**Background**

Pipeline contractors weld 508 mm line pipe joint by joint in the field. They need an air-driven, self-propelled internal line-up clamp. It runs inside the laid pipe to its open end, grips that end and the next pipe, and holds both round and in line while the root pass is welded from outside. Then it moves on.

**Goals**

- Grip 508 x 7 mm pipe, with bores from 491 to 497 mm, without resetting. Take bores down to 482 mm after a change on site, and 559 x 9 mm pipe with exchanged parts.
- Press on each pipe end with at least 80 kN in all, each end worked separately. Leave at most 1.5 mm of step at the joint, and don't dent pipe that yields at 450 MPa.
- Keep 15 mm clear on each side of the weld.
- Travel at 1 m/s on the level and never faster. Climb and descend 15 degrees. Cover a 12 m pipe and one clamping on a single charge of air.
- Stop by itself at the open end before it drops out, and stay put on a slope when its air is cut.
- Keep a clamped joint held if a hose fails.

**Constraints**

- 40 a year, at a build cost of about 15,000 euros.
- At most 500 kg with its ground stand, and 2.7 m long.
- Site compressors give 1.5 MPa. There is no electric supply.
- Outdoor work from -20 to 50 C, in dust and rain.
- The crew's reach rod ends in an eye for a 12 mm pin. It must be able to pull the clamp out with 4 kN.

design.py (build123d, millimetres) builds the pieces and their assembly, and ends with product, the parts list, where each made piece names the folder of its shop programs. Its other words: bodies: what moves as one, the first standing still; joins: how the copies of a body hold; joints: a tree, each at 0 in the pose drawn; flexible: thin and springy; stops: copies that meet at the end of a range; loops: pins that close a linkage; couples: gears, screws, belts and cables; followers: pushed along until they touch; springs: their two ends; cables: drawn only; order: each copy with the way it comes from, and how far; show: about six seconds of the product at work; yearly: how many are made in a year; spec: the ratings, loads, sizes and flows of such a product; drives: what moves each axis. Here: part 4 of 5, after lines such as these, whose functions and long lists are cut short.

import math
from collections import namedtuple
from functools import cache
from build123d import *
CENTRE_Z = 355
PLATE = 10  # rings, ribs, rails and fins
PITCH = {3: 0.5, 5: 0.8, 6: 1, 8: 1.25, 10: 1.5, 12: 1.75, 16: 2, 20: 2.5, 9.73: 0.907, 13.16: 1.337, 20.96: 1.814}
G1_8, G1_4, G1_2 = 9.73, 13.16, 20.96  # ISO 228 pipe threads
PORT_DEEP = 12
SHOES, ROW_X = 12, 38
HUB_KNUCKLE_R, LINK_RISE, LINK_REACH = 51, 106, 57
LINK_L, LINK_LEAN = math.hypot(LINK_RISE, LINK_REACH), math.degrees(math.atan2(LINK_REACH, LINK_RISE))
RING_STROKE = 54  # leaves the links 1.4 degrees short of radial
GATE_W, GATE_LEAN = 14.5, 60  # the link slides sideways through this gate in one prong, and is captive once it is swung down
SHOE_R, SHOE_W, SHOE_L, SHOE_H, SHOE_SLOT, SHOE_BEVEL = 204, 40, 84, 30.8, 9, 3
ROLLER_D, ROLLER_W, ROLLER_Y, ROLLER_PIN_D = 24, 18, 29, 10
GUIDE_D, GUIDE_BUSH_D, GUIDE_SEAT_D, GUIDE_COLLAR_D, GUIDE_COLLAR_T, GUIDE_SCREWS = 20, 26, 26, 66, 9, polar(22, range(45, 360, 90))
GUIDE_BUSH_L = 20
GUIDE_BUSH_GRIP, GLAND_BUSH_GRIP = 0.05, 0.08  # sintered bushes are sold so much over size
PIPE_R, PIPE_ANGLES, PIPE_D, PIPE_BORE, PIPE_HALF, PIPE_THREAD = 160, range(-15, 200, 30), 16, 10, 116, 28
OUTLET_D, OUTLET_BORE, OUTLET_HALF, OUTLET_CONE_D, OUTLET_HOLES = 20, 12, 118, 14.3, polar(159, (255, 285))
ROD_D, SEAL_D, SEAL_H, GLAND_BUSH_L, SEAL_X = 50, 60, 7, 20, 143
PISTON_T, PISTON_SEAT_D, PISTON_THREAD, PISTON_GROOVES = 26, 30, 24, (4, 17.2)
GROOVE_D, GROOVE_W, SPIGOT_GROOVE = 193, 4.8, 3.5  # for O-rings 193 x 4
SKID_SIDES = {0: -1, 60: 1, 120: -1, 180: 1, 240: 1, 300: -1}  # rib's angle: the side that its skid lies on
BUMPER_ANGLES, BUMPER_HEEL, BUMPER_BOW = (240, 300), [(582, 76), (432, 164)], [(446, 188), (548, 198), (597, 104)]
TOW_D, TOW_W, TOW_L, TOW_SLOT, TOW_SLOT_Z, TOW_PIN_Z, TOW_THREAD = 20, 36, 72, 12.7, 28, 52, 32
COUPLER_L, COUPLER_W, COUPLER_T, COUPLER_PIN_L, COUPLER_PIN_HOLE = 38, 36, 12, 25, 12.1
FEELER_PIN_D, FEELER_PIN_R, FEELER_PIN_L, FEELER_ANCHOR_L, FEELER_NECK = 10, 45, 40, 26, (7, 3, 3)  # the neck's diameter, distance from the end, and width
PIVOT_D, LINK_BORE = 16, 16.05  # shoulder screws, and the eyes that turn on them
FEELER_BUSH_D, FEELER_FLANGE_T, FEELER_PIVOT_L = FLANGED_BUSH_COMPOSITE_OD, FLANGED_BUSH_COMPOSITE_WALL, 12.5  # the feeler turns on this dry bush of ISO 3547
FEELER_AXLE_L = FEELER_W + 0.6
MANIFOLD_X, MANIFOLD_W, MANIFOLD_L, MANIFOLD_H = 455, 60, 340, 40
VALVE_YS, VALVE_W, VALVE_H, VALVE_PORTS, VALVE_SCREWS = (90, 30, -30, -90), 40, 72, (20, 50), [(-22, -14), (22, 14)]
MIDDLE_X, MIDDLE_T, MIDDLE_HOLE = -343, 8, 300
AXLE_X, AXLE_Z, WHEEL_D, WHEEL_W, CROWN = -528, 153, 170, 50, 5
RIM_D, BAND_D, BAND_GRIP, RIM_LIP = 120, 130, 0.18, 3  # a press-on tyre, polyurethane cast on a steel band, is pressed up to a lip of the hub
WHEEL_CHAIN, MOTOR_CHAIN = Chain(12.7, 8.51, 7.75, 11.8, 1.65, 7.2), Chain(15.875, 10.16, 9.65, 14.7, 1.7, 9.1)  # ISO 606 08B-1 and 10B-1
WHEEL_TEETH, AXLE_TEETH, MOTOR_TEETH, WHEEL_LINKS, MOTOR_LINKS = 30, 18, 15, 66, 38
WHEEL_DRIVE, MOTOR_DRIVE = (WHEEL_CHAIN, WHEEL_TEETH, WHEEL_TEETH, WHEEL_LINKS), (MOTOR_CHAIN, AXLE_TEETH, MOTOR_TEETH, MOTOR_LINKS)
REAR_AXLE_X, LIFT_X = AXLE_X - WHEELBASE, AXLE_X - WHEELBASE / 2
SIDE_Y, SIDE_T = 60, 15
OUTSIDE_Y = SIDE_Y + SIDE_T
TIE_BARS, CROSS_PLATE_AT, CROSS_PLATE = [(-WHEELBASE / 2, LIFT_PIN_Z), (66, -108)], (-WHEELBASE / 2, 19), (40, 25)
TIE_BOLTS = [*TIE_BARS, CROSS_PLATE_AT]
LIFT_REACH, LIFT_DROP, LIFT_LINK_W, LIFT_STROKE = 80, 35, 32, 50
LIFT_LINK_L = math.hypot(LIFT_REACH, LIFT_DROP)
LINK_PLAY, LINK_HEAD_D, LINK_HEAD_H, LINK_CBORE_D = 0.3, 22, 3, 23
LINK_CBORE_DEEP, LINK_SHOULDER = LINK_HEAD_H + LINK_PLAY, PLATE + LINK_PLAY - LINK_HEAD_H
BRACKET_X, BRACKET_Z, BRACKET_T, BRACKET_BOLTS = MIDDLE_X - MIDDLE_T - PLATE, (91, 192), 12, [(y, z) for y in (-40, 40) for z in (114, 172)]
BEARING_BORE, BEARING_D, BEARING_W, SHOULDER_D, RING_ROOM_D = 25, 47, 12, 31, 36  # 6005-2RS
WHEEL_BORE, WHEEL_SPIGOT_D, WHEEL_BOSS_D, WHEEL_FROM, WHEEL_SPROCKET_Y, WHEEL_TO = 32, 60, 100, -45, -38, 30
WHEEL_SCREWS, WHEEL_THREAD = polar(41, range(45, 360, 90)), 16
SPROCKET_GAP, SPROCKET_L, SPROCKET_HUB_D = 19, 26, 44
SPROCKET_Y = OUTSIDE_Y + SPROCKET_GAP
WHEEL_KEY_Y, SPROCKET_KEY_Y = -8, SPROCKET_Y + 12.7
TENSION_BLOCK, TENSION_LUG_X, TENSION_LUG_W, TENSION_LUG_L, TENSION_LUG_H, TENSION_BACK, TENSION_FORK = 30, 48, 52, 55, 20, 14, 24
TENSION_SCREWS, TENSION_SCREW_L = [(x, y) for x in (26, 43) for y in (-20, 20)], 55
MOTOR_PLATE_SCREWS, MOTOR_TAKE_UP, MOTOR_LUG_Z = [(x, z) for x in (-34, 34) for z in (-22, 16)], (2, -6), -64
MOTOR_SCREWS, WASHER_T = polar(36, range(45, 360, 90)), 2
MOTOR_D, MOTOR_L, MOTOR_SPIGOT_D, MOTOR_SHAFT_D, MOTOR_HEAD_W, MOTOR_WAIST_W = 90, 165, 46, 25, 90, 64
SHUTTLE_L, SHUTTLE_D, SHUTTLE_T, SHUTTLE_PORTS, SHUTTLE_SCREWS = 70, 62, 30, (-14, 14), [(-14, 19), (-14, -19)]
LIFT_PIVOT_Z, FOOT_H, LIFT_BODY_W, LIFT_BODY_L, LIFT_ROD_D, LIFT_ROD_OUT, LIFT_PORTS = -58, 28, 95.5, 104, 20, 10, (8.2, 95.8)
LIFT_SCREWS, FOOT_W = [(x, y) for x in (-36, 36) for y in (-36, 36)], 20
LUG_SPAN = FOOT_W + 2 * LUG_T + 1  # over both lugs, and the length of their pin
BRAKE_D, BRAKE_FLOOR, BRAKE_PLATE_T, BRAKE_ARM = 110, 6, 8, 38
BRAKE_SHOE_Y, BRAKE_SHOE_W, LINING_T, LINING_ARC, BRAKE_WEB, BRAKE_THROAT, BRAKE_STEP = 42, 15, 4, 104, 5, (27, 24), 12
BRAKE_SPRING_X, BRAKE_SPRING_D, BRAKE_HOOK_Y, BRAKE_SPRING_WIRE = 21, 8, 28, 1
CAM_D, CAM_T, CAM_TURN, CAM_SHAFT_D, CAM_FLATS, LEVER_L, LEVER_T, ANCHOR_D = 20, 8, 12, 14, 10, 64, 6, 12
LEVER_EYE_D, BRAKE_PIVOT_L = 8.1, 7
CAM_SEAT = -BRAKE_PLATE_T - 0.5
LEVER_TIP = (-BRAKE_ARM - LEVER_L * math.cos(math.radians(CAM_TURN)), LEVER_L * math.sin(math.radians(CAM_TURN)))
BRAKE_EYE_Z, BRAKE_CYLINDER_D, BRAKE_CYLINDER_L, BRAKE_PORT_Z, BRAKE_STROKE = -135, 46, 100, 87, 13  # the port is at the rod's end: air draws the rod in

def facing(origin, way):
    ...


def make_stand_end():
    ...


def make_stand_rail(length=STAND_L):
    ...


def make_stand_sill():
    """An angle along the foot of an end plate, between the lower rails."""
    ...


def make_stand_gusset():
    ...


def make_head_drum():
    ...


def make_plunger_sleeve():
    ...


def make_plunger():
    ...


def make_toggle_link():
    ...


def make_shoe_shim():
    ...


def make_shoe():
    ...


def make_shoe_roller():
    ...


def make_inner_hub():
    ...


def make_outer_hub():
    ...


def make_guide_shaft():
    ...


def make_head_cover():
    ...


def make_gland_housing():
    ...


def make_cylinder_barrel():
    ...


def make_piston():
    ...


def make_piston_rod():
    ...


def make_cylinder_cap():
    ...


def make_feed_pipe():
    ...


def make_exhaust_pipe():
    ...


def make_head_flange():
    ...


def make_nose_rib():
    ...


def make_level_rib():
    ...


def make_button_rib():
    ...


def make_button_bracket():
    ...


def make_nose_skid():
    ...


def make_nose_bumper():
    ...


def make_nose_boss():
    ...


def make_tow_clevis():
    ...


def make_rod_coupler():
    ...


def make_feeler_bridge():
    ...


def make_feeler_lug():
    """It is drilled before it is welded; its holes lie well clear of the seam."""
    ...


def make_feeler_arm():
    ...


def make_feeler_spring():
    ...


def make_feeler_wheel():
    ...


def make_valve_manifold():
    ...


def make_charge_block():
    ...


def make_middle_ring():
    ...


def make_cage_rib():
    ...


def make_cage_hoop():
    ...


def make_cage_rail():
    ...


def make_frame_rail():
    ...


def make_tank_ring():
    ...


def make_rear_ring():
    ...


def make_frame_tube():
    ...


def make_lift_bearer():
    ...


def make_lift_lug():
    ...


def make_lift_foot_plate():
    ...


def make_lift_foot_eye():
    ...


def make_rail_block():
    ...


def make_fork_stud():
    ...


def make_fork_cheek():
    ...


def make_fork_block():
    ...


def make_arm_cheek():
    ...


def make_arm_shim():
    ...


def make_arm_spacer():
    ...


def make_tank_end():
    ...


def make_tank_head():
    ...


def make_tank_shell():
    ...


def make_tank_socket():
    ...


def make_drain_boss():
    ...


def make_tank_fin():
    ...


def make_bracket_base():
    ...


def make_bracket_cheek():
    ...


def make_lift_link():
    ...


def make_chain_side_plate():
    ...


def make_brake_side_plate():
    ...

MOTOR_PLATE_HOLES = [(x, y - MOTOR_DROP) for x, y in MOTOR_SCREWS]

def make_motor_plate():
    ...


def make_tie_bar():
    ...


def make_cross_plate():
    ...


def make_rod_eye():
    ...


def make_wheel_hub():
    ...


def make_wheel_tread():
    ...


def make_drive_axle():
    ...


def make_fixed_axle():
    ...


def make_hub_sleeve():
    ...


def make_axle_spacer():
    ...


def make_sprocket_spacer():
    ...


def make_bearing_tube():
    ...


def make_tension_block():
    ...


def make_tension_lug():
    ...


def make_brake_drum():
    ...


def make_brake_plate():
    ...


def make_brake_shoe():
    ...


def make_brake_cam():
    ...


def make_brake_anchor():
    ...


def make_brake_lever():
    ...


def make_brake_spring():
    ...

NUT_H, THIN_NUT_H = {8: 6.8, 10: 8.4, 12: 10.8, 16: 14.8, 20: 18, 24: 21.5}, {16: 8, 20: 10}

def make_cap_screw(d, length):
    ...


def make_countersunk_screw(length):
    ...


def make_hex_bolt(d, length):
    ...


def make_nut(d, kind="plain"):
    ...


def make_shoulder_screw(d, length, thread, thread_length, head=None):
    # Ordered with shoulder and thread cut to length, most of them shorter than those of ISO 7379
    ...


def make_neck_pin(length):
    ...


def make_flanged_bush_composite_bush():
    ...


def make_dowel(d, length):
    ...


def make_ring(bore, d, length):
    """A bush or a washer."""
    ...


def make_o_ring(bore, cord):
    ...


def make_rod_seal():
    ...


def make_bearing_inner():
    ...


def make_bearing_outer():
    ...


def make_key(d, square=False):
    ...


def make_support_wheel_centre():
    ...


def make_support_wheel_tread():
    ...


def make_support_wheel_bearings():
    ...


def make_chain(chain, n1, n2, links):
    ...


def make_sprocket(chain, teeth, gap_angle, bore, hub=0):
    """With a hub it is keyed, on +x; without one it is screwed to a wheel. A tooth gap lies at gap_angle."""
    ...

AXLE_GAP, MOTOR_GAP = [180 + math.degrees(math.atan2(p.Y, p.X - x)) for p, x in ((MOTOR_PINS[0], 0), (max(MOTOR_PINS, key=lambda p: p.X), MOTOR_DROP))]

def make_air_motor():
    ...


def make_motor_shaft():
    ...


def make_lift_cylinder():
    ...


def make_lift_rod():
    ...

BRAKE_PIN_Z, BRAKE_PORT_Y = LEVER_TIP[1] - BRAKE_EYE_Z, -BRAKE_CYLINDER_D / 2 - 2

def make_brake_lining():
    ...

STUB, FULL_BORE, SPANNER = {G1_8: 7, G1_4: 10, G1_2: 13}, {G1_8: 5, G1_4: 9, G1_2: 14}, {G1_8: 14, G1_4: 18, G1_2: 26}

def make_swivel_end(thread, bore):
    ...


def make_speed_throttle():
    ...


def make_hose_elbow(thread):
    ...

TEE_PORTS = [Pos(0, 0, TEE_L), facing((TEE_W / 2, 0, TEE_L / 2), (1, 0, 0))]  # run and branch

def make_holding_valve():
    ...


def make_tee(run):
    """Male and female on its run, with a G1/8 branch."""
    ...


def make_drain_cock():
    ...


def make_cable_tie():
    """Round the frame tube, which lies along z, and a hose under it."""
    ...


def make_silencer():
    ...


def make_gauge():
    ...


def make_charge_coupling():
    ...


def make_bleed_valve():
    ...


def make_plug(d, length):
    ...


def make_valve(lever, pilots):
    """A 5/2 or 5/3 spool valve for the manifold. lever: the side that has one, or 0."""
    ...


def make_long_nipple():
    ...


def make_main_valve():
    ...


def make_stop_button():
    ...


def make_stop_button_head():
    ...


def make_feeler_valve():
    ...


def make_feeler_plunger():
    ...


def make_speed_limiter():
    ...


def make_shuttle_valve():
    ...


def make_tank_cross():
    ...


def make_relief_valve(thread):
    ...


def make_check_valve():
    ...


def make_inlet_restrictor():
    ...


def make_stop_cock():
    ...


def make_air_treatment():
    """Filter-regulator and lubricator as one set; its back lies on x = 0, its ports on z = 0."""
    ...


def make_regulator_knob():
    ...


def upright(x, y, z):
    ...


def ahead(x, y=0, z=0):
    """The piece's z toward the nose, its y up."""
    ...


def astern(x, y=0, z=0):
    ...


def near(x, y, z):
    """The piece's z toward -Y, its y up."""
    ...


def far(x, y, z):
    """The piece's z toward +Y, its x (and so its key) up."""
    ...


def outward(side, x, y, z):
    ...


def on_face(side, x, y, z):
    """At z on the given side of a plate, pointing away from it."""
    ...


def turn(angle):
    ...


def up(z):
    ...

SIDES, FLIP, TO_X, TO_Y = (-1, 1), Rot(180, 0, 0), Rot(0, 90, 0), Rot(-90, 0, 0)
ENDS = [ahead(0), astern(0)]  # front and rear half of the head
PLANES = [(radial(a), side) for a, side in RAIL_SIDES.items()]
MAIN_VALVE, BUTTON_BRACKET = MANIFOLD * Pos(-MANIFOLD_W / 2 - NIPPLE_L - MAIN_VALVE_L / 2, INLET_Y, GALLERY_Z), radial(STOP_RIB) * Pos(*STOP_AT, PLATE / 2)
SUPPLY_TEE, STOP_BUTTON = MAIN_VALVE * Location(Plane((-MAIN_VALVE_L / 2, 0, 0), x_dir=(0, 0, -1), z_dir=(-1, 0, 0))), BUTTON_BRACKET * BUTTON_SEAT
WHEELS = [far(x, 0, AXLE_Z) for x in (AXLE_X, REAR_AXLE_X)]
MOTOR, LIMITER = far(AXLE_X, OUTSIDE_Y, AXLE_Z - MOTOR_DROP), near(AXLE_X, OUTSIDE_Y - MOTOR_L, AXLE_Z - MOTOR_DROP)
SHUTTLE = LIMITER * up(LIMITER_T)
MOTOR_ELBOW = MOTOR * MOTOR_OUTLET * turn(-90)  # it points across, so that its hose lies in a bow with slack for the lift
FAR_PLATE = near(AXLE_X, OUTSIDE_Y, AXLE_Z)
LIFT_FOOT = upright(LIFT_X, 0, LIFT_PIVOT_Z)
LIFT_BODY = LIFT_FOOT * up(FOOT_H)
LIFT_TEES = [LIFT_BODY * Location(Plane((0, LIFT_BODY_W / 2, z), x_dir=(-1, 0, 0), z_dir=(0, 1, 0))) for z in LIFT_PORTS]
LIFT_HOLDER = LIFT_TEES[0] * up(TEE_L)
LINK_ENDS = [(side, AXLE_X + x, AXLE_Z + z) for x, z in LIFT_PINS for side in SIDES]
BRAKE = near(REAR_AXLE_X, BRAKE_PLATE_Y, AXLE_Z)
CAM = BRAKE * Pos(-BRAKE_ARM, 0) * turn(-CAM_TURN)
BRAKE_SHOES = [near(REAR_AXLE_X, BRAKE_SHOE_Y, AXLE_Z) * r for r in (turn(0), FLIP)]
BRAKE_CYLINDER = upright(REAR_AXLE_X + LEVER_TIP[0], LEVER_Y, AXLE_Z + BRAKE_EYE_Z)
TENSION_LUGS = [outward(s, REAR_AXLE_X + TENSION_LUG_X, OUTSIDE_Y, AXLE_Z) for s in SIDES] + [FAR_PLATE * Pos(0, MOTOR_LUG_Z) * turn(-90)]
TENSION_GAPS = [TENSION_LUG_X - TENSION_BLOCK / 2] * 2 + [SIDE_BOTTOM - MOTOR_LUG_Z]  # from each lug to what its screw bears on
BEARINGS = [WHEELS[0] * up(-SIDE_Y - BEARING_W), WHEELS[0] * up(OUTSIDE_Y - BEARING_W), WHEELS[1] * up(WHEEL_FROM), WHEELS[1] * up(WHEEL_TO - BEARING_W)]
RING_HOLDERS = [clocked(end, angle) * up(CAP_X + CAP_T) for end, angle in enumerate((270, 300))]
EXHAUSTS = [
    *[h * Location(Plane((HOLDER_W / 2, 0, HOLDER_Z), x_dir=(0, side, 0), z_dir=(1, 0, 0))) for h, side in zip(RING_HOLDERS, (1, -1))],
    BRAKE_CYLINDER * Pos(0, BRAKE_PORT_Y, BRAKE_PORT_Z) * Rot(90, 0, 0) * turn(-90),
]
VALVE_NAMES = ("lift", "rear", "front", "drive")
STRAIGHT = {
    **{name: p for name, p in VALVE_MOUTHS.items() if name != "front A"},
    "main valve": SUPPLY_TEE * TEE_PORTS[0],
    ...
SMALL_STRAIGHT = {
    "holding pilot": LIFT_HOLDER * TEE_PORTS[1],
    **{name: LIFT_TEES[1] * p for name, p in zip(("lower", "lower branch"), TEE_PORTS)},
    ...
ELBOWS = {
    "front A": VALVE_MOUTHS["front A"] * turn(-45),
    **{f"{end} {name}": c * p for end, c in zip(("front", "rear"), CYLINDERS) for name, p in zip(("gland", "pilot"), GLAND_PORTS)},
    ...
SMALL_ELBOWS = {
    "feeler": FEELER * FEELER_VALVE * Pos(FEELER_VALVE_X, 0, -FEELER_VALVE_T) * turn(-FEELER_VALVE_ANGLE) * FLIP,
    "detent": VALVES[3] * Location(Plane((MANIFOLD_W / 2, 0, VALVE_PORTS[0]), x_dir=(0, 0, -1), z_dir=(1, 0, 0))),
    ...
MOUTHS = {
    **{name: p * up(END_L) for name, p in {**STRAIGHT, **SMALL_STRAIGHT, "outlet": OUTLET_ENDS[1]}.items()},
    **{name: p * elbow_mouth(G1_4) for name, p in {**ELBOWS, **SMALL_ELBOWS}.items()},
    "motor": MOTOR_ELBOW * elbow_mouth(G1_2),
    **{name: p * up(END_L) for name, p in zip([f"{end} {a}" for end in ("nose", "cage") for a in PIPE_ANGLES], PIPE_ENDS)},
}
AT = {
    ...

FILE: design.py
    "Bracket cheek": [near(0, s * (OUTSIDE_Y - BRACKET_T / 2), 0) for s in SIDES],
    "Bracket bolt": [astern(BRACKET_X, y, z) for y, z in BRACKET_BOLTS],
    "Bracket nut": [ahead(MIDDLE_X + MIDDLE_T, y, z) for y, z in BRACKET_BOLTS],
    "Lift link": [near(x, s * (OUTSIDE_Y + LINK_PLAY + PLATE / 2), z) * turn(math.degrees(math.atan2(LIFT_DROP, LIFT_REACH))) * on_face(-s, 0, 0, 0) for s, x, z in LINK_ENDS],
    "Link screw": [outward(s, x + k * LIFT_REACH, OUTSIDE_Y + LINK_SHOULDER, z + k * LIFT_DROP) for k in (0, 1) for s, x, z in LINK_ENDS],
    "Chain side plate": [near(AXLE_X, -SIDE_Y, AXLE_Z)],
    "Brake side plate": [FAR_PLATE],
    "Motor plate": [FAR_PLATE],
    "Motor plate screw": [FAR_PLATE * on_face(-1, x, y, PLATE) for x, y in MOTOR_PLATE_HOLES],
    "Take-up washer": [FAR_PLATE * Pos(x, y, SIDE_T) for x, y in MOTOR_PLATE_SCREWS],
    "Take-up bolt": [FAR_PLATE * Pos(x, y, SIDE_T + WASHER_T) for x, y in MOTOR_PLATE_SCREWS],
    "Tie bar": [far(AXLE_X + x, 0, AXLE_Z + z) for x, z in TIE_BARS],
    "Cross plate": [near(AXLE_X + CROSS_PLATE_AT[0], 0, AXLE_Z + CROSS_PLATE_AT[1])],
    "Tie bar bolt": [outward(s, AXLE_X + x, OUTSIDE_Y, AXLE_Z + z) for s in SIDES for x, z in TIE_BOLTS],
    "Wheel hub": WHEELS,
    "Wheel tread": WHEELS,
    "Wheel band": [w * up(-WHEEL_W / 2) for w in WHEELS],
    "Wheel sprocket": [w * up(WHEEL_SPROCKET_Y - WHEEL_CHAIN.tooth) for w in WHEELS],
    "Sprocket screw": [w * on_face(-1, x, y, WHEEL_CHAIN.tooth - WHEEL_SPROCKET_Y) for w in WHEELS for x, y in WHEEL_SCREWS],
    "Wheel chain": [near(REAR_AXLE_X, WHEEL_SPROCKET_Y - WHEEL_CHAIN.tooth / 2, AXLE_Z)],
    "Drive axle": WHEELS[:1],
    "Wheel key": [WHEELS[0] * up(WHEEL_KEY_Y)],
    "Hub sleeve": [WHEELS[0] * up(WHEEL_TO - BEARING_W)],
    "Fixed axle": WHEELS[1:],
    "Bearing tube": [WHEELS[1] * up(WHEEL_FROM + BEARING_W)],
    "Axle spacer": [WHEELS[1] * up(WHEEL_TO)],
    "Sprocket spacer": [WHEELS[0] * up(OUTSIDE_Y)],
    "Bearing inner ring": BEARINGS,
    "Bearing outer ring": BEARINGS,
    "Axle key": [WHEELS[0] * up(SPROCKET_KEY_Y)],
    "Axle sprocket": [WHEELS[0] * up(SPROCKET_Y)],
    "Air motor": [MOTOR],
    "Air motor shaft": [MOTOR],
    "Exhaust elbow": [MOTOR_ELBOW],
    "Motor key": [MOTOR * up(SPROCKET_KEY_Y - OUTSIDE_Y)],
    "Motor sprocket": [MOTOR * up(SPROCKET_GAP)],
    "Motor chain": [WHEELS[0] * up(SPROCKET_Y + MOTOR_CHAIN.tooth / 2) * turn(180)],
    "Sprocket washer": [WHEELS[0] * up(SPROCKET_Y + SPROCKET_L), MOTOR * up(SPROCKET_GAP + SPROCKET_L)],
    "Shaft end screw": [WHEELS[0] * up(SPROCKET_Y + SPROCKET_L + 2.5), MOTOR * up(SPROCKET_GAP + SPROCKET_L + 2.5)],
    "Speed limiter": [LIMITER],
    "Shuttle valve": [SHUTTLE],
    "Shuttle valve screw": [SHUTTLE * Pos(x, y, SHUTTLE_T) for x, y in SHUTTLE_SCREWS],
    "Tension block": [outward(s, REAR_AXLE_X, OUTSIDE_Y, AXLE_Z) for s in SIDES],
    "Axle screw": [outward(s, REAR_AXLE_X, OUTSIDE_Y + SIDE_T, AXLE_Z) for s in SIDES],
    "Tension lug": TENSION_LUGS,
    "Tension lug screw": [lug * Pos(x, y, TENSION_LUG_H) for lug in TENSION_LUGS for x, y in TENSION_SCREWS],
    "Tension screw": [lug * Pos(TENSION_SCREW_L - gap, 0, TENSION_LUG_H / 2) * TO_X for lug, gap in zip(TENSION_LUGS, TENSION_GAPS)],
    "Tension nut": [lug * Pos(-NUT_H[8], 0, TENSION_LUG_H / 2) * TO_X for lug in TENSION_LUGS],
    "Lift foot plate": [LIFT_BODY * up(-PLATE)],
    "Lift foot eye": [near(LIFT_X, 0, LIFT_PIVOT_Z)],
    "Lift foot screw": [LIFT_FOOT * Pos(x, y, FOOT_H - PLATE) * FLIP for x, y in LIFT_SCREWS],
    "Lift foot pin": [near(LIFT_X, -LUG_SPAN / 2, LIFT_PIVOT_Z)],
    "Lift foot nut": [far(LIFT_X, LUG_SPAN / 2, LIFT_PIVOT_Z)],
    "Lift cylinder": [LIFT_BODY],
    "Lift cylinder rod": [LIFT_BODY],
    "Rod eye": [LIFT_BODY * up(LIFT_BODY_L + LIFT_ROD_OUT)],
    "Holding valve": [LIFT_HOLDER],
    "Lift tee": LIFT_TEES,
    "Lift relief valve": [LIFT_TEES[0] * TEE_PORTS[1]],
    "Brake drum": [WHEELS[1] * up(WHEEL_W / 2)],
    "Brake drum screw": [WHEELS[1] * Pos(x, y, WHEEL_W / 2 + BRAKE_FLOOR) for x, y in WHEEL_SCREWS],
    "Brake plate": [BRAKE * up(-BRAKE_PLATE_T)],
    "Brake anchor": [BRAKE * Pos(BRAKE_ARM, 0)],
    "Brake cam": [CAM],
    "Brake lever": [CAM * up(CAM_SEAT - LEVER_T / 2)],
    "Brake cam nut": [CAM * up(CAM_SEAT - LEVER_T) * FLIP],
    "Brake shoe": BRAKE_SHOES,
    "Brake lining": BRAKE_SHOES,
    "Brake spring": [upright(REAR_AXLE_X + s * BRAKE_SPRING_X, BRAKE_SHOE_Y, AXLE_Z - BRAKE_THROAT[1]) for s in SIDES],
    "Brake cylinder": [BRAKE_CYLINDER],
    "Brake cylinder rod": [BRAKE_CYLINDER],
    "Brake cylinder screw": [far(REAR_AXLE_X + LEVER_TIP[0], SIDE_Y + BRAKE_PIVOT_L, AXLE_Z + BRAKE_EYE_Z)],
    "Brake rod pin": [BRAKE_CYLINDER * Pos(0, -8, BRAKE_PIN_Z) * TO_Y],
    "Ring holding valve": RING_HOLDERS,
    "Quick exhaust valve": EXHAUSTS,
    "Hose end": list(STRAIGHT.values()),
    "Small hose end": list(SMALL_STRAIGHT.values()),
    "Hose elbow": list(ELBOWS.values()),
    "Small hose elbow": list(SMALL_ELBOWS.values()),
}


# ======== Words for the product's description
S235, S355, C45, CRMO, IRON, ALU = "mild steel S235", "structural steel S355", "steel C45", "alloy steel 42CrMo4", "cast iron", "aluminium 6061-T6"
BLUE, BLACK, OLIVE, ZINC, YELLOW, BLACKENED = "#2478c0 paint", "#1d1d20 paint", "#a39770 paint", "zinc steel", "#cfc08a zinc steel", "blackened steel"
X, Y, Z = [1, 0, 0], [0, 1, 0], [0, 0, 1]


def spot(place, *point):
    return [round(v, 4) for v in (place * Pos(*point or (0, 0, 0))).position]


def way(place, *direction):
    return [round(v, 5) + 0 for v in (place * Pos(*direction or (0, 0, 1))).position - place.position]


def thread(male, d, place, depth=PORT_DEEP, pitch=None):
    return {"male": male, "d": d, "pitch": pitch or PITCH[d], "from": spot(place), "to": spot(place, 0, 0, -depth)}


def stub(d):
    return thread(True, d, up(0), STUB[d])


def valve_ports(pilots):
    return [thread(False, G1_4, facing((-MANIFOLD_W / 2, 0, z), (-1, 0, 0))) for z in VALVE_PORTS] + [thread(False, G1_8, facing((MANIFOLD_W / 2, 0, z), (1, 0, 0)), 9) for z in pilots]


def made(name, material, finish, *threads):
    return {"folder": name.lower().replace(" ", "_"), "material": material, "finish": finish, **({"threads": list(threads)} if threads else {})}


def standard(name, finish):
    return {"bought": name, "finish": finish}


def unit(name, material, finish, grams, *threads):
    return {"bought": name, "material": material, "finish": finish, "grams": grams, **({"threads": list(threads)} if threads else {})}


def copies(name, *numbers):
    return [f"{name}-{k}" for k in numbers or range(1, len(AT[name]) + 1)]


def every(*names):
    return [copy for name in names for copy in copies(name)]


def share(name, k, parts):
    """The k-th of so many equal shares of a piece's copies, counted from 0."""
    each = len(AT[name]) // parts
    return copies(name)[k * each:(k + 1) * each]


def fitting(*ports):
    kinds = {"Hose end": STRAIGHT, "Small hose end": SMALL_STRAIGHT, "Hose elbow": ELBOWS, "Small hose elbow": SMALL_ELBOWS}
    return [f"{name}-{list(table).index(port) + 1}" for port in ports for name, table in kinds.items() if port in table]


def place_of(copy):
    name, _, k = copy.rpartition("-")
    return AT[name][int(k) - 1]


def put(names, travel, along=(0, 0, 1)):
    """Steps that bring copies in along a direction of their own; those that come the same way share a step."""
    ways = {}
    for copy in copies(names) if isinstance(names, str) else names:
        ways.setdefault(tuple(way(place_of(copy), *along)), []).append(copy)
    return [{"put": group, "from": list(direction), "travel": travel} for direction, group in ways.items()]


def fish(names, travel, clear=110):
    """Steps that bring copies in one by one between the frame's bars: toward the centre line, then along their own axis."""
    steps = []
    for copy in copies(names) if isinstance(names, str) else names:
        _, y, z = spot(place_of(copy))
        outward = Vector(0, y, z - CENTRE_Z).normalized() * clear
        steps.append({"put": [copy], "path": [[round(travel * v, 3) for v in way(place_of(copy))], [round(v, 3) for v in outward]]})
    return steps


def lead(name, *moves):
    """One step with several straight moves, from its place outward."""
    return [{"put": [name], "path": [list(move) for move in moves]}]


def bring(names, direction, travel):
    """One step, from a direction in the product's frame."""
    return [{"put": copies(names) if isinstance(names, str) else names, "from": list(direction), "travel": travel}]


def group(name, first, *steps):
    return [{"group": name, "steps": [{"put": first if isinstance(first, list) else [first]}, *(step for some in steps for step in some)]}]

def hinge(name, on, place, limits=None, axis=(0, 0, 1), **more):
    return {"name": name, "type": "hinge", "on": on, "moves": name, "at": spot(place), "axis": way(place, *axis), **({"range": limits} if limits else {}), **more}


def slide(name, on, place, limits, axis=(0, 0, 1), **more):
    return {**hinge(name, on, place, limits, axis, **more), "type": "slide"}


def hose(d, start, lead, corners, tail, end, bodies=("frame", "frame"), carried=3):
    """A hose from one fitting to another: its first and last corners lie lead and tail straight out from the fittings, and it is bent as widely as each corner allows."""
    points = [Vector(spot(MOUTHS[start])), Vector(spot(MOUTHS[start], 0, 0, lead)), *(Vector(x, y, z + CENTRE_Z) for x, y, z in corners), Vector(spot(MOUTHS[end], 0, 0, tail)), Vector(spot(MOUTHS[end]))]
    legs = [b - a for a, b in zip(points, points[1:])]
    bends = [0, *(math.tan(math.radians(a.get_angle(b)) / 2) for a, b in zip(legs, legs[1:])), 0]
    through = [(points[0], legs[0])]
    for k in range(1, len(points) - 1):
        radius = min(legs[k - 1].length / (bends[k - 1] + bends[k] + 1e-9), legs[k].length / (bends[k] + bends[k + 1] + 1e-9), 250)
        a, b, reach = legs[k - 1].normalized(), legs[k].normalized(), radius * bends[k]
        middle = points[k] + (b - a).normalized() * radius * (math.hypot(1, bends[k]) - 1) if bends[k] > 0.3 else None
        for point, direction in ((points[k] - a * reach, a), (middle, a + b), (points[k] + b * reach, b)):
            if point is not None and (point - through[-1][0]).length > 5 and (point - points[-1]).length > 5:
                through.append((point, direction))
    through.append((points[-1], legs[-1]))
    on = [bodies[k >= len(through) - carried] for k in range(len(through))]
    return {"d": d, "finish": "black rubber", "through": [[body, [round(v, 2) for v in p], [round(v, 4) for v in t.normalized()]] for body, (p, t) in zip(on, through)]}


RINGS = ("front ring", "rear ring")
PLUNGERS = [f"plunger {k}" for k in range(1, 2 * SHOES + 1)]
LINKS = [f"toggle {k}" for k in range(1, 2 * SHOES + 1)]
TOGGLE_SWING = LINK_LEAN - math.degrees(math.asin((LINK_REACH - RING_STROKE) / LINK_L))
LIFT_SWING = math.degrees(math.asin(LIFT_DROP / LIFT_LINK_L) + math.asin((LIFT_STROKE - LIFT_DROP) / LIFT_LINK_L))
BACK, LEFT, DOWN = [-1, 0, 0], [0, -1, 0], [0, 0, -1]


def toggle_steps():
    """Each link is hooked into its plunger on the bench, and the two go into their sleeve from inside the drum."""
    steps = []
    for k, place in enumerate(AT["Plunger"], 1):
        hook = {**lead(f"Toggle link-{k}", [30 * v for v in way(place, *Y)])[0], "turn": {"at": spot(place), "axis": way(place, *LEFT), "angle": round(GATE_LEAN - LINK_LEAN, 2)}}
        steps += group(f"toggle {k}", f"Plunger-{k}", [hook]) + lead(f"@toggle {k}", [70 * v for v in way(place, *DOWN)], [110 * v for v in way(place, *X)])
    return steps


def ring_steps(end):
    """One half of the head: the hub, which goes in under the knuckles with the plungers drawn out a little, and the cylinder."""
    n, out = end + 1, way(ENDS[end])
    drawn_out = {copy: [7 * v for v in way(place_of(plunger))] for plunger, link in zip(share("Plunger", end, 2), share("Toggle link", end, 2)) for copy in (plunger, link)}
    return (
        group(f"inner hub {n}", f"Inner hub-{n}", put([f"Guide bush-{n}"], 30, DOWN)) + [{**bring([f"@inner hub {n}"], out, 60)[0], "aside": drawn_out}]
        + put([f"Outer hub-{n}"], 60) + put(share("Hub screw", end, 2), 45)
        + group(f"rod {n}", f"Piston rod-{n}", put([f"Rod O-ring-{n}"], 60)) + bring([f"@rod {n}"], out, 40) + put([f"Head cover-{n}"], 210)
        + group(f"gland {n}", f"Gland housing-{n}", put([f"Rod seal-{n}"], 75, DOWN), put([f"Gland bush-{n}"], 65, DOWN), put([f"Spigot O-ring-{2 * n - 1}"], 20)) + bring([f"@gland {n}"], out, 190)
        + put(share("Gland screw", end, 2), 90) + put([f"Cylinder barrel-{n}"], 120)
        + group(f"piston {n}", f"Piston-{n}", put([f"Piston O-ring-{2 * n - 1}"], 20, DOWN), put([f"Piston O-ring-{2 * n}"], 20)) + bring([f"@piston {n}"], out, 60) + put([f"Piston nut-{n}"], 35)
        + group(f"cap {n}", f"Cylinder cap-{n}", put([f"Spigot O-ring-{2 * n}"], 20, DOWN)) + bring([f"@cap {n}"], out, 40) + put(share("Tie screw", end, 2), 170)
    )


def shoe_steps():
    steps = put("Shoe shim", 20)
    for k in range(2 * SHOES):
        steps += group(f"shoe {k + 1}", f"Shoe-{k + 1}", bring(share("Shoe roller", k, 2 * SHOES), way(AT["Shoe"][k]), 30), put(share("Roller pin", k, 2 * SHOES), 45))
        steps += bring([f"@shoe {k + 1}"], way(AT["Shoe"][k]), 20)
    return steps + put("Shoe screw", 45)


def castor(k):
    return group(f"support wheel {k}", [f"Support wheel-{k}", f"Support wheel tread-{k}", f"Support wheel bearings-{k}"])


def rail_pair(side):
    """Two cage rails, bolted to their blocks."""
    n = side + 1
    return group(f"rails {n}", f"Cage rail-{2 * n - 1}", put(share("Rail block", side, 2), 20), put([f"Cage rail-{2 * n}"], 20), put(share("Rail block screw", side, 2), 25)) + bring([f"@rails {n}"], BACK, 40)


def holder(end):
    """A ring's holding valve gets its quick exhaust valve and its fittings on the bench."""
    n, name = end + 1, ("front", "rear")[end]
    exhaust = group(f"exhaust {n}", f"Quick exhaust valve-{n}", put(fitting(f"{name} cap", f"{name} exhaust"), 15)) + bring([f"@exhaust {n}"], way(EXHAUSTS[end]), 15)
    return group(f"holder {n}", f"Ring holding valve-{n}", exhaust, put(fitting(f"{name} holder"), 15)) + bring([f"@holder {n}"], way(ENDS[end]), 15)


def support_steps(side):
    """The fork under the cage and the arm under the frame, on one side."""
    n, out = side + 1, way(PLANES[side][0], *Y)
    return (
        group(f"fork {n}", f"Fork cheek-{2 * n - 1}", put(share("Fork block", side, 2), 30), put([f"Fork cheek-{2 * n}"], 30), castor(n), bring([f"@support wheel {n}"], out, 110), put([f"Support axle bolt-{n}"], 90), put([f"Support axle nut-{n}"], 30))
        + put(share("Fork stud", side, 2), 110)
        + bring([f"@fork {n}"], out, 110) + put(share("Fork nut", side, 2), 40)
        + group(f"arm {n}", f"Arm cheek-{2 * n - 1}", castor(n + 2), bring([f"@support wheel {n + 2}"], way(PLANES[side][0]), 30), put(share("Arm spacer", side, 2), 30), put([f"Arm cheek-{2 * n}"], 30), put([f"Support axle bolt-{n + 2}"], 90), put([f"Support axle nut-{n + 2}"], 30))
        + bring([f"@arm {n}"], out, 110) + bring(share("Arm shim", side, 2), out, 110) + put([f"Arm pivot bolt-{n}", f"Arm lock bolt-{n}"], 105) + put([f"Arm pivot nut-{n}", f"Arm lock nut-{n}"], 30)
    )


def bearing(k, direction, travel):
    return bring([f"Bearing inner ring-{k}", f"Bearing outer ring-{k}"], direction, travel)


def valve(k, name, *fittings):
    """A valve with its fittings, and its screws dropped in."""
    return group(f"valve {k + 1}", name, put(share("Valve screw", k, 4), 85), put(fitting(*[f"{VALVE_NAMES[k]} {port}" for port in "AB"]), 15), put(fittings, 12))


def wheel(k, *more):
    return group(f"wheel {k}", f"Wheel hub-{k}", put([f"Wheel tread-{k}", f"Wheel band-{k}"], 70), put([f"Wheel sprocket-{k}"], 20, DOWN), put(share("Sprocket screw", k - 1, 2), 25), *more)


def tensioner(k):
    lug = group(f"tensioner {k}", f"Tension lug-{k}", put([f"Tension screw-{k}"], 70), put([f"Tension nut-{k}"], 45, DOWN))
    return lug + bring([f"@tensioner {k}"], way(TENSION_LUGS[k - 1]), 20) + put(share("Tension lug screw", k - 1, 3), 35)


STAND = group("stand", "Stand end-2", bring("Stand rail", X, 50), bring("Stand sill", Z, 50), bring("Stand gusset", X, 1100), bring(["Stand end-1"], X, 50))
MAIN = group("main valve", "Main valve-1", put("Supply tee", 15), put(fitting("main valve", "supply branch", "trip") + ["Bleed valve-6"], 15))
NOSE = group(
    "nose", "Head flange-1", put(every("Level rib", "Nose rib", "Button rib"), 40, X), put("Nose boss", 80), *[bring([b], way(place_of(b), 0, 0, -SKID_SIDES[a]), 30) for b, a in zip(copies("Nose bumper"), BUMPER_ANGLES)],
    bring("Feeler bridge", DOWN, 80), bring("Feeler lug", DOWN, 90), put("Tow clevis", 100), put("Tow nut", 30), put("Rod coupler", 60, X), put("Coupler screw", 40),
    group("feeler valve", every("Feeler valve", "Feeler valve plunger")), lead("@feeler valve", (0, 10, 0), (0, 0, -160)), put("Feeler valve screw", 32), lead(*fitting("feeler"), (0, 12, 0), (0, 0, -160)),
    lead("Feeler anchor pin-1", (0, 32, 0), (0, 0, -140)), group("feeler", "Feeler arm-1", put("Feeler bush", 15), put("Feeler stop pin", 18), put("Feeler wheel", 20, DOWN), put("Feeler axle", 40)),
    lead("@feeler", (0, 32, 0), (0, 0, -170)), put("Feeler pivot", 25), lead("Feeler spring-1", (0, -7, 0), (0, 0, 25), (0, -190, -20)),
    group("manifold", "Valve manifold-1", put("Gallery plug", 15), put("Silencer", 15), put(["Pressure gauge-1"], 12), put(fitting("lift inlet"), 12), put("Long nipple", 15), MAIN, bring(["@main valve"], BACK, 15)),
    lead("@manifold", (0, 0, -8), (0, -420, 0)), put("Manifold screw", 55),
    valve(1, "Ring valve-1", *copies("Bleed valve", 1, 2)), lead("@valve 2", (0, 0, 10), (-480, 0, 0)), valve(2, "Ring valve-2", *copies("Bleed valve", 3, 4)), lead("@valve 3", (0, 0, 10), (-480, 0, 0)),
    valve(0, "Lift valve-1"), lead("@valve 1", (0, 0, 8.5), (0, 16, 10), (0, 160, 0)), valve(3, "Drive valve-1", *fitting("detent")), lead("@valve 4", (0, 0, 8.5), (0, -16, 24), (0, -180, 0)),
    put("Nose skid", 100, Y), put("Skid bolt", 35), put("Skid nut", 15),
    group("charge block", "Charge block-1", put(every("Check valve") + ["Pressure gauge-2"] + fitting("charge block"), 15), put("Charge coupling", 15)), bring(["@charge block"], Z, 20), put("Charge block screw", 40),
    group("button valve", every("Stop button", "Stop button head"), put(fitting("button") + ["Bleed valve-5"], 12)), group("button", "Button bracket-1", bring(["@button valve"], way(STOP_BUTTON), 10), put("Stop button screw", 15)),
    lead("@button", [3 * v for v in way(BUTTON_BRACKET)], [170 * v for v in way(STOP_BUTTON)]), put("Button bracket screw", 15),
)
CAGE = group("cage", "Head flange-2", bring("Cage rib", BACK, 40), rail_pair(0), rail_pair(1), bring("Cage hoop", BACK, 150), bring(["Middle ring-1"], BACK, 40))
FRAME = group("drive frame", "Middle ring-2", bring(every("Frame tube", "Frame rail"), BACK, 40), bring("Lift bearer", Z, 60), bring("Lift lug", Z, 40), bring("Rear ring", BACK, 40))
TANK = group(
    "tank", "Tank shell-1", put("Drain boss", 40), bring("Tank end", BACK, 40), bring("Tank head", X, 40), bring("Tank socket", X, 40), bring("Tank fin", X, 100), bring("Tank ring", X, 40),
    put("Drain cock", 20), put("Tank cross", 20), put("Relief valve", 12), put("Stop cock", 12), put("Inlet restrictor", 12), put(fitting("cock", "tank"), 12),
)
BRAKE_UNIT = group(
    "brake", "Brake plate-1", put("Brake anchor", 30), put("Brake cam", 40), put("Brake lever", 30, DOWN), put("Brake cam nut", 25),
    *[group(f"brake shoe {k}", f"Brake shoe-{k}", put([f"Brake lining-{k}"], 20, Y)) + bring([f"@brake shoe {k}"], way(BRAKE_SHOES[k - 1], *Y), 30) for k in (1, 2)], bring("Brake spring", LEFT, 30),
    group("brake cylinder", every("Brake cylinder", "Brake cylinder rod")), bring(["@brake cylinder"], BACK, 50), put("Brake cylinder screw", 25), put("Brake rod pin", 25), put(["Quick exhaust valve-3"], 15), put(fitting("brake"), 15),
)
LIFT = group("lift cylinder", every("Lift cylinder", "Lift cylinder rod"), group("lift foot", "Lift foot plate-1", bring("Lift foot eye", DOWN, 20)), bring(["@lift foot"], DOWN, 20), put("Lift foot screw", 30), put("Rod eye", 25), put("Lift tee", 15), put(every("Lift relief valve") + fitting("lower branch"), 15))
MOTOR_MOUNT = group("motor mount", "Motor plate-1", tensioner(3), group("motor", every("Air motor", "Air motor shaft"), put("Exhaust elbow", 20)), bring(["@motor"], LEFT, 60), put("Motor plate screw", 25))
# The carrier is built up from its brake side. The front axle is pressed into that side's bearing while a tube backs the inner ring
# through the motor plate's slot, so no press force passes through the balls
# Each chain is laid round its sprockets and closed with a connecting link
CARRIER = group(
    "carrier", "Brake side plate-1", bearing(2, Y, 30), MOTOR_MOUNT, bring(["@motor mount"], Y, 200), put("Take-up washer", 6), put("Take-up bolt", 30),
    group("drive axle", "Drive axle-1", bearing(1, LEFT, 30), put("Wheel key", 15, X), wheel(1), bring(["@wheel 1"], Y, 170), put("Hub sleeve", 110)), bring(["@drive axle"], LEFT, 220),
    group("fixed axle", "Fixed axle-1", wheel(2, bearing(3, LEFT, 30), put("Bearing tube", 80), bearing(4, Y, 30), put("Brake drum", 20), put("Brake drum screw", 45)), bring(["@wheel 2"], Y, 130), put("Axle spacer", 60), BRAKE_UNIT, bring(["@brake"], Y, 60)),
    bring(["@fixed axle"], LEFT, 180), bring(every("Tie bar", "Cross plate"), LEFT, 160), put(share("Tie bar bolt", 1, 2), 35), LIFT, bring(["@lift cylinder"], LEFT, 180),
    [{"put": ["Wheel chain-1"], "in_place": "wound"}], bring("Chain side plate", LEFT, 40), put(share("Tie bar bolt", 0, 2), 35),
    *[bring(copies("Lift link", k, k + 2), [0, side, 0], 20) for k, side in enumerate(SIDES, 1)], put(share("Link screw", 0, 2), 25),
    put("Sprocket spacer", 50), put(every("Axle key", "Motor key"), 15, X), put(every("Axle sprocket", "Motor sprocket"), 35), put("Sprocket washer", 10), put("Shaft end screw", 25), [{"put": ["Motor chain-1"], "in_place": "wound"}],
    put("Tension block", 20), put("Axle screw", 35), tensioner(1), tensioner(2),
    group("link bracket", "Bracket base-1", bring("Bracket cheek", BACK, 30)), bring(["@link bracket"], X, 80), put(share("Link screw", 1, 2), 25),
)
CLAMP = group(
    "clamp", "Head drum-1", put("Plunger sleeve", 60), toggle_steps(), put("Guide shaft", 210), put("Guide screw", 110), ring_steps(0), ring_steps(1), shoe_steps(),
    put(every("Feed pipe", "Exhaust pipe"), 215), holder(0), holder(1), NOSE, bring(["@nose"], X, 270), CAGE, bring(["@cage"], BACK, 290),
    fish("Exhaust pipe nut", 30), fish("Flange screw", 45), fish("Pipe nut", 30), fish("Swivel hose end", 20), lead("Speed throttle-1", (15, 0, 0), (0, 0, -130)),
    put(fitting("front gland", "rear gland", "front pilot", "rear pilot", "front mist", "rear mist") + copies("Breather"), 15),
    FRAME, bring(["@drive frame"], BACK, 40), put("Middle bolt", 35), fish("Middle nut", 20),
    CARRIER, lead("@carrier", (-9, 0, 0), (0, 0, 40), (0, -18.5, 0), (0, 0, 300)), put("Bracket bolt", 42), put("Bracket nut", 18), put("Lift foot pin", 63.1), put("Lift foot nut", 25),
    put("Holding valve", 15), put(fitting("raise", "lower", "holding pilot"), 15), put("Speed limiter", 20),
    group("shuttle valve", "Shuttle valve-1", put(fitting("forward", "reverse", "shuttle"), 15)), bring(["@shuttle valve"], LEFT, 20), put("Shuttle valve screw", 65), support_steps(0), support_steps(1), lead("Exhaust hose end-1", (-20, 0, 0), (0, 30, -110)),
    group("air treatment", every("Air treatment", "Regulator knob"), put(fitting("filter", "lubricator"), 15)), bring(["@air treatment"], Z, 300), put("Air treatment screw", 25),
    TANK, bring(["@tank"], BACK, 80), fish("Tank bolt", 40), fish("Tank nut", 20), [{"put": copies("Cable tie"), "in_place": "tied"}],
)


if __name__ == "__main__":
    assembly = Compound(children=[
        *[place * make_stand_end() for place in AT["Stand end"]],  # Stand end
        *[place * make_stand_rail() for place in AT["Stand rail"]],  # Stand rail
        *[place * make_stand_sill() for place in AT["Stand sill"]],  # Stand sill
        *[place * make_stand_gusset() for place in AT["Stand gusset"]],  # Stand gusset
        *[place * make_head_drum() for place in AT["Head drum"]],  # Head drum
        *[place * make_guide_shaft() for place in AT["Guide shaft"]],  # Guide shaft
        *[place * make_countersunk_screw(20) for place in AT["Guide screw"]],  # Guide screw
        *[place * make_plunger_sleeve() for place in AT["Plunger sleeve"]],  # Plunger sleeve
        *[place * make_plunger() for place in AT["Plunger"]],  # Plunger
        *[place * make_toggle_link() for place in AT["Toggle link"]],  # Toggle link
        *[place * make_shoe_shim() for place in AT["Shoe shim"]],  # Shoe shim
        *[place * make_shoe() for place in AT["Shoe"]],  # Shoe
        *[place * make_cap_screw(12, 25) for place in AT["Shoe screw"]],  # Shoe screw
        *[place * make_shoe_roller() for place in AT["Shoe roller"]],  # Shoe roller
        *[place * make_dowel(ROLLER_PIN_D, SHOE_W) for place in AT["Roller pin"]],  # Roller pin
        *[place * make_inner_hub() for place in AT["Inner hub"]],  # Inner hub
        *[place * make_ring(GUIDE_D, GUIDE_BUSH_D + GUIDE_BUSH_GRIP, GUIDE_BUSH_L) for place in AT["Guide bush"]],  # Guide bush
        *[place * make_outer_hub() for place in AT["Outer hub"]],  # Outer hub
        *[place * make_cap_screw(8, 35) for place in AT["Hub screw"]],  # Hub screw
        *[place * make_piston_rod() for place in AT["Piston rod"]],  # Piston rod
        *[place * make_o_ring(24, 3) for place in AT["Rod O-ring"]],  # Rod O-ring
        *[place * make_head_cover() for place in AT["Head cover"]],  # Head cover
        *[place * make_gland_housing() for place in AT["Gland housing"]],  # Gland housing
        *[place * make_rod_seal() for place in AT["Rod seal"]],  # Rod seal
        *[place * make_ring(ROD_D, SEAL_D + GLAND_BUSH_GRIP, GLAND_BUSH_L) for place in AT["Gland bush"]],  # Gland bush
        *[place * make_cap_screw(8, 25) for place in AT["Gland screw"]],  # Gland screw
        *[place * make_silencer() for place in AT["Breather"]],  # Breather
        *[place * make_cylinder_barrel() for place in AT["Cylinder barrel"]],  # Cylinder barrel
        *[place * make_o_ring(GROOVE_D, 4) for place in AT["Spigot O-ring"]],  # Spigot O-ring
        *[place * make_piston() for place in AT["Piston"]],  # Piston
        *[place * make_o_ring(GROOVE_D, 4) for place in AT["Piston O-ring"]],  # Piston O-ring
        *[place * make_nut(PISTON_THREAD, "locking") for place in AT["Piston nut"]],  # Piston nut
        *[place * make_cylinder_cap() for place in AT["Cylinder cap"]],  # Cylinder cap
        *[place * make_cap_screw(8, 150) for place in AT["Tie screw"]],  # Tie screw
        *[place * make_head_flange() for place in AT["Head flange"]],  # Head flange
        *[place * make_cap_screw(10, 40) for place in AT["Flange screw"]],  # Flange screw
        *[place * make_feed_pipe() for place in AT["Feed pipe"]],  # Feed pipe
        *[place * make_nut(PIPE_D, "thin") for place in AT["Pipe nut"]],  # Pipe nut
        *[place * make_swivel_end(PIPE_D, PIPE_BORE) for place in AT["Swivel hose end"]],  # Swivel hose end
        *[place * make_exhaust_pipe() for place in AT["Exhaust pipe"]],  # Exhaust pipe
        *[place * make_nut(OUTLET_D, "thin") for place in AT["Exhaust pipe nut"]],  # Exhaust pipe nut
        *[place * make_swivel_end(OUTLET_D, OUTLET_BORE) for place in AT["Exhaust hose end"]],  # Exhaust hose end
        *[place * make_speed_throttle() for place in AT["Speed throttle"]],  # Speed throttle
        *[place * make_nose_rib() for place in AT["Nose rib"]],  # Nose rib
        *[place * make_button_rib() for place in AT["Button rib"]],  # Button rib
        *[place * make_level_rib() for place in AT["Level rib"]],  # Level rib
        *[place * make_nose_boss() for place in AT["Nose boss"]],  # Nose boss
        *[place * make_nose_bumper() for place in AT["Nose bumper"]],  # Nose bumper
        *[place * make_nose_skid() for place in AT["Nose skid"]],  # Nose skid
        *[place * make_hex_bolt(10, 30) for place in AT["Skid bolt"]],  # Skid bolt
        *[place * make_nut(10, "locking") for place in AT["Skid nut"]],  # Skid nut
        *[place * make_tow_clevis() for place in AT["Tow clevis"]],  # Tow clevis
        *[place * make_nut(TOW_D, "locking") for place in AT["Tow nut"]],  # Tow nut
        *[place * make_rod_coupler() for place in AT["Rod coupler"]],  # Rod coupler
        *[place * make_shoulder_screw(12, COUPLER_PIN_L, 10, 11) for place in AT["Coupler screw"]],  # Coupler screw
        *[place * make_feeler_bridge() for place in AT["Feeler bridge"]],  # Feeler bridge
        *[place * make_feeler_lug() for place in AT["Feeler lug"]],  # Feeler lug
        *[place * make_neck_pin(FEELER_ANCHOR_L) for place in AT["Feeler anchor pin"]],  # Feeler anchor pin
        *[place * make_feeler_arm() for place in AT["Feeler arm"]],  # Feeler arm
        *[place * make_flanged_bush_composite_bush() for place in AT["Feeler bush"]],  # Feeler bush
        *[place * make_neck_pin(FEELER_PIN_L) for place in AT["Feeler stop pin"]],  # Feeler stop pin
        *[place * make_feeler_spring() for place in AT["Feeler spring"]],  # Feeler spring
        *[place * make_shoulder_screw(PIVOT_D, FEELER_PIVOT_L, 12, PLATE) for place in AT["Feeler pivot"]],  # Feeler pivot
        *[place * make_feeler_wheel() for place in AT["Feeler wheel"]],  # Feeler wheel
        *[place * make_shoulder_screw(PIVOT_D, FEELER_AXLE_L, 12, 10) for place in AT["Feeler axle"]],  # Feeler axle
        *[place * make_feeler_valve() for place in AT["Feeler valve"]],  # Feeler valve
        *[place * make_feeler_plunger() for place in AT["Feeler valve plunger"]],  # Feeler valve plunger
        *[place * make_cap_screw(5, 30) for place in AT["Feeler valve screw"]],  # Feeler valve screw
        *[place * make_valve_manifold() for place in AT["Valve manifold"]],  # Valve manifold
        *[place * make_cap_screw(8, 50) for place in AT["Manifold screw"]],  # Manifold screw
        *[place * make_plug(16, 10) for place in AT["Gallery plug"]],  # Gallery plug
        *[place * make_silencer() for place in AT["Silencer"]],  # Silencer
        *[place * make_valve(1, ()) for place in AT["Lift valve"]],  # Lift valve
        *[place * make_valve(0, VALVE_PORTS) for place in AT["Ring valve"]],  # Ring valve
        *[place * make_valve(-1, VALVE_PORTS[:1]) for place in AT["Drive valve"]],  # Drive valve
        *[place * make_cap_screw(5, 80) for place in AT["Valve screw"]],  # Valve screw
        *[place * make_bleed_valve() for place in AT["Bleed valve"]],  # Bleed valve
        *[place * make_long_nipple() for place in AT["Long nipple"]],  # Long nipple
        *[place * make_main_valve() for place in AT["Main valve"]],  # Main valve
        *[place * make_tee(G1_4) for place in AT["Supply tee"]],  # Supply tee
        *[place * make_button_bracket() for place in AT["Button bracket"]],  # Button bracket
        *[place * make_cap_screw(6, 12) for place in AT["Button bracket screw"]],  # Button bracket screw
        *[place * make_stop_button() for place in AT["Stop button"]],  # Stop button
        *[place * make_stop_button_head() for place in AT["Stop button head"]],  # Stop button head
        *[place * make_cap_screw(6, 12) for place in AT["Stop button screw"]],  # Stop button screw
        *[place * make_charge_block() for place in AT["Charge block"]],  # Charge block
        *[place * make_cap_screw(6, 35) for place in AT["Charge block screw"]],  # Charge block screw
        *[place * make_charge_coupling() for place in AT["Charge coupling"]],  # Charge coupling
        *[place * make_gauge() for place in AT["Pressure gauge"]],  # Pressure gauge
        *[place * make_middle_ring() for place in AT["Middle ring"]],  # Middle ring
        *[place * make_cage_rib() for place in AT["Cage rib"]],  # Cage rib
        *[place * make_cage_hoop() for place in AT["Cage hoop"]],  # Cage hoop
        *[place * make_cage_rail() for place in AT["Cage rail"]],  # Cage rail
        *[place * make_hex_bolt(10, 30) for place in AT["Middle bolt"]],  # Middle bolt
        *[place * make_nut(10, "locking") for place in AT["Middle nut"]],  # Middle nut
        *[place * make_rear_ring() for place in AT["Rear ring"]],  # Rear ring
        *[place * make_frame_tube() for place in AT["Frame tube"]],  # Frame tube
        *[place * make_cable_tie() for place in AT["Cable tie"]],  # Cable tie
        *[place * make_frame_rail() for place in AT["Frame rail"]],  # Frame rail
        *[place * make_lift_bearer() for place in AT["Lift bearer"]],  # Lift bearer
        *[place * make_lift_lug() for place in AT["Lift lug"]],  # Lift lug
        *[place * make_rail_block() for place in AT["Rail block"]],  # Rail block
        *[place * make_hex_bolt(10, 20) for place in AT["Rail block screw"]],  # Rail block screw
        *[place * make_fork_stud() for place in AT["Fork stud"]],  # Fork stud
        *[place * make_fork_cheek() for place in AT["Fork cheek"]],  # Fork cheek
        *[place * make_fork_block() for place in AT["Fork block"]],  # Fork block
        *[place * make_nut(12) for place in AT["Fork nut"]],  # Fork nut
        *[place * make_arm_cheek() for place in AT["Arm cheek"]],  # Arm cheek
        *[place * make_arm_shim() for place in AT["Arm shim"]],  # Arm shim
        *[place * make_arm_spacer() for place in AT["Arm spacer"]],  # Arm spacer
        *[place * make_hex_bolt(16, 100) for place in AT["Arm pivot bolt"]],  # Arm pivot bolt
        *[place * make_nut(16, "locking") for place in AT["Arm pivot nut"]],  # Arm pivot nut
        *[place * make_hex_bolt(10, 90) for place in AT["Arm lock bolt"]],  # Arm lock bolt
        *[place * make_nut(10, "locking") for place in AT["Arm lock nut"]],  # Arm lock nut
        *[place * make_support_wheel_centre() for place in AT["Support wheel"]],  # Support wheel
        *[place * make_support_wheel_tread() for place in AT["Support wheel tread"]],  # Support wheel tread
        *[place * make_support_wheel_bearings() for place in AT["Support wheel bearings"]],  # Support wheel bearings
        *[place * make_hex_bolt(12, 75) for place in AT["Support axle bolt"]],  # Support axle bolt
        *[place * make_nut(12, "locking") for place in AT["Support axle nut"]],  # Support axle nut
        *[place * make_tank_ring() for place in AT["Tank ring"]],  # Tank ring
        *[place * make_tank_fin() for place in AT["Tank fin"]],  # Tank fin
        *[place * make_tank_head() for place in AT["Tank head"]],  # Tank head
        *[place * make_tank_shell() for place in AT["Tank shell"]],  # Tank shell
        *[place * make_tank_end() for place in AT["Tank end"]],  # Tank end
        *[place * make_tank_socket() for place in AT["Tank socket"]],  # Tank socket
        *[place * make_drain_boss() for place in AT["Drain boss"]],  # Drain boss
        *[place * make_drain_cock() for place in AT["Drain cock"]],  # Drain cock
        *[place * make_hex_bolt(10, 35) for place in AT["Tank bolt"]],  # Tank bolt
        *[place * make_nut(10, "locking") for place in AT["Tank nut"]],  # Tank nut
        *[place * make_tank_cross() for place in AT["Tank cross"]],  # Tank cross
        *[place * make_relief_valve(G1_4) for place in AT["Relief valve"]],  # Relief valve
        *[place * make_stop_cock() for place in AT["Stop cock"]],  # Stop cock
        *[place * make_inlet_restrictor() for place in AT["Inlet restrictor"]],  # Inlet restrictor
        *[place * make_check_valve() for place in AT["Check valve"]],  # Check valve
        *[place * make_air_treatment() for place in AT["Air treatment"]],  # Air treatment
        *[place * make_regulator_knob() for place in AT["Regulator knob"]],  # Regulator knob
        *[place * make_cap_screw(8, 20) for place in AT["Air treatment screw"]],  # Air treatment screw
        *[place * make_bracket_base() for place in AT["Bracket base"]],  # Bracket base
        *[place * make_bracket_cheek() for place in AT["Bracket cheek"]],  # Bracket cheek
        *[place * make_hex_bolt(10, 40) for place in AT["Bracket bolt"]],  # Bracket bolt
        *[place * make_nut(10, "locking") for place in AT["Bracket nut"]],  # Bracket nut
        *[place * make_lift_link() for place in AT["Lift link"]],  # Lift link
        *[place * make_shoulder_screw(PIVOT_D, LINK_SHOULDER, 12, 12, (LINK_HEAD_D, LINK_HEAD_H)) for place in AT["Link screw"]],  # Link screw
        *[place * make_chain_side_plate() for place in AT["Chain side plate"]],  # Chain side plate
        *[place * make_brake_side_plate() for place in AT["Brake side plate"]],  # Brake side plate
        *[place * make_motor_plate() for place in AT["Motor plate"]],  # Motor plate
        *[place * make_countersunk_screw(20) for place in AT["Motor plate screw"]],  # Motor plate screw
        *[place * make_ring(10.5, 20, WASHER_T) for place in AT["Take-up washer"]],  # Take-up washer
        *[place * make_hex_bolt(10, 25) for place in AT["Take-up bolt"]],  # Take-up bolt
        *[place * make_tie_bar() for place in AT["Tie bar"]],  # Tie bar
        *[place * make_cross_plate() for place in AT["Cross plate"]],  # Cross plate
        *[place * make_hex_bolt(10, 30) for place in AT["Tie bar bolt"]],  # Tie bar bolt
        *[place * make_wheel_hub() for place in AT["Wheel hub"]],  # Wheel hub
        *[place * make_wheel_tread() for place in AT["Wheel tread"]],  # Wheel tread
        *[place * make_ring(RIM_D - BAND_GRIP, BAND_D, WHEEL_W) for place in AT["Wheel band"]],  # Wheel band
        *[place * make_sprocket(WHEEL_CHAIN, WHEEL_TEETH, 0, WHEEL_SPIGOT_D) for place in AT["Wheel sprocket"]],  # Wheel sprocket
        *[place * make_cap_screw(8, 20) for place in AT["Sprocket screw"]],  # Sprocket screw
        *[place * make_chain(*WHEEL_DRIVE) for place in AT["Wheel chain"]],  # Wheel chain
        *[place * make_drive_axle() for place in AT["Drive axle"]],  # Drive axle
        *[place * make_key(WHEEL_BORE) for place in AT["Wheel key"]],  # Wheel key
        *[place * make_hub_sleeve() for place in AT["Hub sleeve"]],  # Hub sleeve
        *[place * make_fixed_axle() for place in AT["Fixed axle"]],  # Fixed axle
        *[place * make_bearing_tube() for place in AT["Bearing tube"]],  # Bearing tube
        *[place * make_axle_spacer() for place in AT["Axle spacer"]],  # Axle spacer
        *[place * make_sprocket_spacer() for place in AT["Sprocket spacer"]],  # Sprocket spacer
        *[place * make_bearing_inner() for place in AT["Bearing inner ring"]],  # Bearing inner ring
        *[place * make_bearing_outer() for place in AT["Bearing outer ring"]],  # Bearing outer ring
        *[place * make_key(BEARING_BORE, square=True) for place in AT["Axle key"]],  # Axle key
        *[place * make_sprocket(MOTOR_CHAIN, AXLE_TEETH, AXLE_GAP, BEARING_BORE, SPROCKET_HUB_D) for place in AT["Axle sprocket"]],  # Axle sprocket
        *[place * make_air_motor() for place in AT["Air motor"]],  # Air motor
        *[place * make_motor_shaft() for place in AT["Air motor shaft"]],  # Air motor shaft
        *[place * make_hose_elbow(G1_2) for place in AT["Exhaust elbow"]],  # Exhaust elbow
        *[place * make_key(MOTOR_SHAFT_D, square=True) for place in AT["Motor key"]],  # Motor key
        *[place * make_sprocket(MOTOR_CHAIN, MOTOR_TEETH, MOTOR_GAP, MOTOR_SHAFT_D, SPROCKET_HUB_D) for place in AT["Motor sprocket"]],  # Motor sprocket
        *[place * make_chain(*MOTOR_DRIVE) for place in AT["Motor chain"]],  # Motor chain
        *[place * make_ring(10.5, 30, 2.5) for place in AT["Sprocket washer"]],  # Sprocket washer
        *[place * make_cap_screw(10, 20) for place in AT["Shaft end screw"]],  # Shaft end screw
        *[place * make_speed_limiter() for place in AT["Speed limiter"]],  # Speed limiter
        *[place * make_shuttle_valve() for place in AT["Shuttle valve"]],  # Shuttle valve
        *[place * make_cap_screw(6, 60) for place in AT["Shuttle valve screw"]],  # Shuttle valve screw
        *[place * make_tension_block() for place in AT["Tension block"]],  # Tension block

        *[place * make_cap_screw(10, 30) for place in AT["Axle screw"]],  # Axle screw
        *[place * make_tension_lug() for place in AT["Tension lug"]],  # Tension lug
        *[place * make_cap_screw(6, 30) for place in AT["Tension lug screw"]],  # Tension lug screw
        *[place * make_hex_bolt(8, TENSION_SCREW_L) for place in AT["Tension screw"]],  # Tension screw
        *[place * make_nut(8) for place in AT["Tension nut"]],  # Tension nut
        *[place * make_lift_foot_plate() for place in AT["Lift foot plate"]],  # Lift foot plate
        *[place * make_lift_foot_eye() for place in AT["Lift foot eye"]],  # Lift foot eye
        *[place * make_cap_screw(10, 25) for place in AT["Lift foot screw"]],  # Lift foot screw
        *[place * make_shoulder_screw(PIVOT_D, LUG_SPAN, 12, 18) for place in AT["Lift foot pin"]],  # Lift foot pin
        *[place * make_nut(12, "locking") for place in AT["Lift foot nut"]],  # Lift foot nut
        *[place * make_lift_cylinder() for place in AT["Lift cylinder"]],  # Lift cylinder
        *[place * make_lift_rod() for place in AT["Lift cylinder rod"]],  # Lift cylinder rod
        *[place * make_rod_eye() for place in AT["Rod eye"]],  # Rod eye
        *[place * make_holding_valve() for place in AT["Holding valve"]],  # Holding valve
        *[place * make_tee(G1_8) for place in AT["Lift tee"]],  # Lift tee
        *[place * make_relief_valve(G1_8) for place in AT["Lift relief valve"]],  # Lift relief valve
        *[place * make_brake_drum() for place in AT["Brake drum"]],  # Brake drum
        *[place * make_countersunk_screw(20) for place in AT["Brake drum screw"]],  # Brake drum screw
        *[place * make_brake_plate() for place in AT["Brake plate"]],  # Brake plate
        *[place * make_brake_anchor() for place in AT["Brake anchor"]],  # Brake anchor
        *[place * make_brake_cam() for place in AT["Brake cam"]],  # Brake cam
        *[place * make_brake_lever() for place in AT["Brake lever"]],  # Brake lever
        *[place * make_nut(10, "locking") for place in AT["Brake cam nut"]],  # Brake cam nut
        *[place * make_brake_shoe() for place in AT["Brake shoe"]],  # Brake shoe
        *[place * make_brake_lining() for place in AT["Brake lining"]],  # Brake lining
        *[place * make_brake_spring() for place in AT["Brake spring"]],  # Brake spring
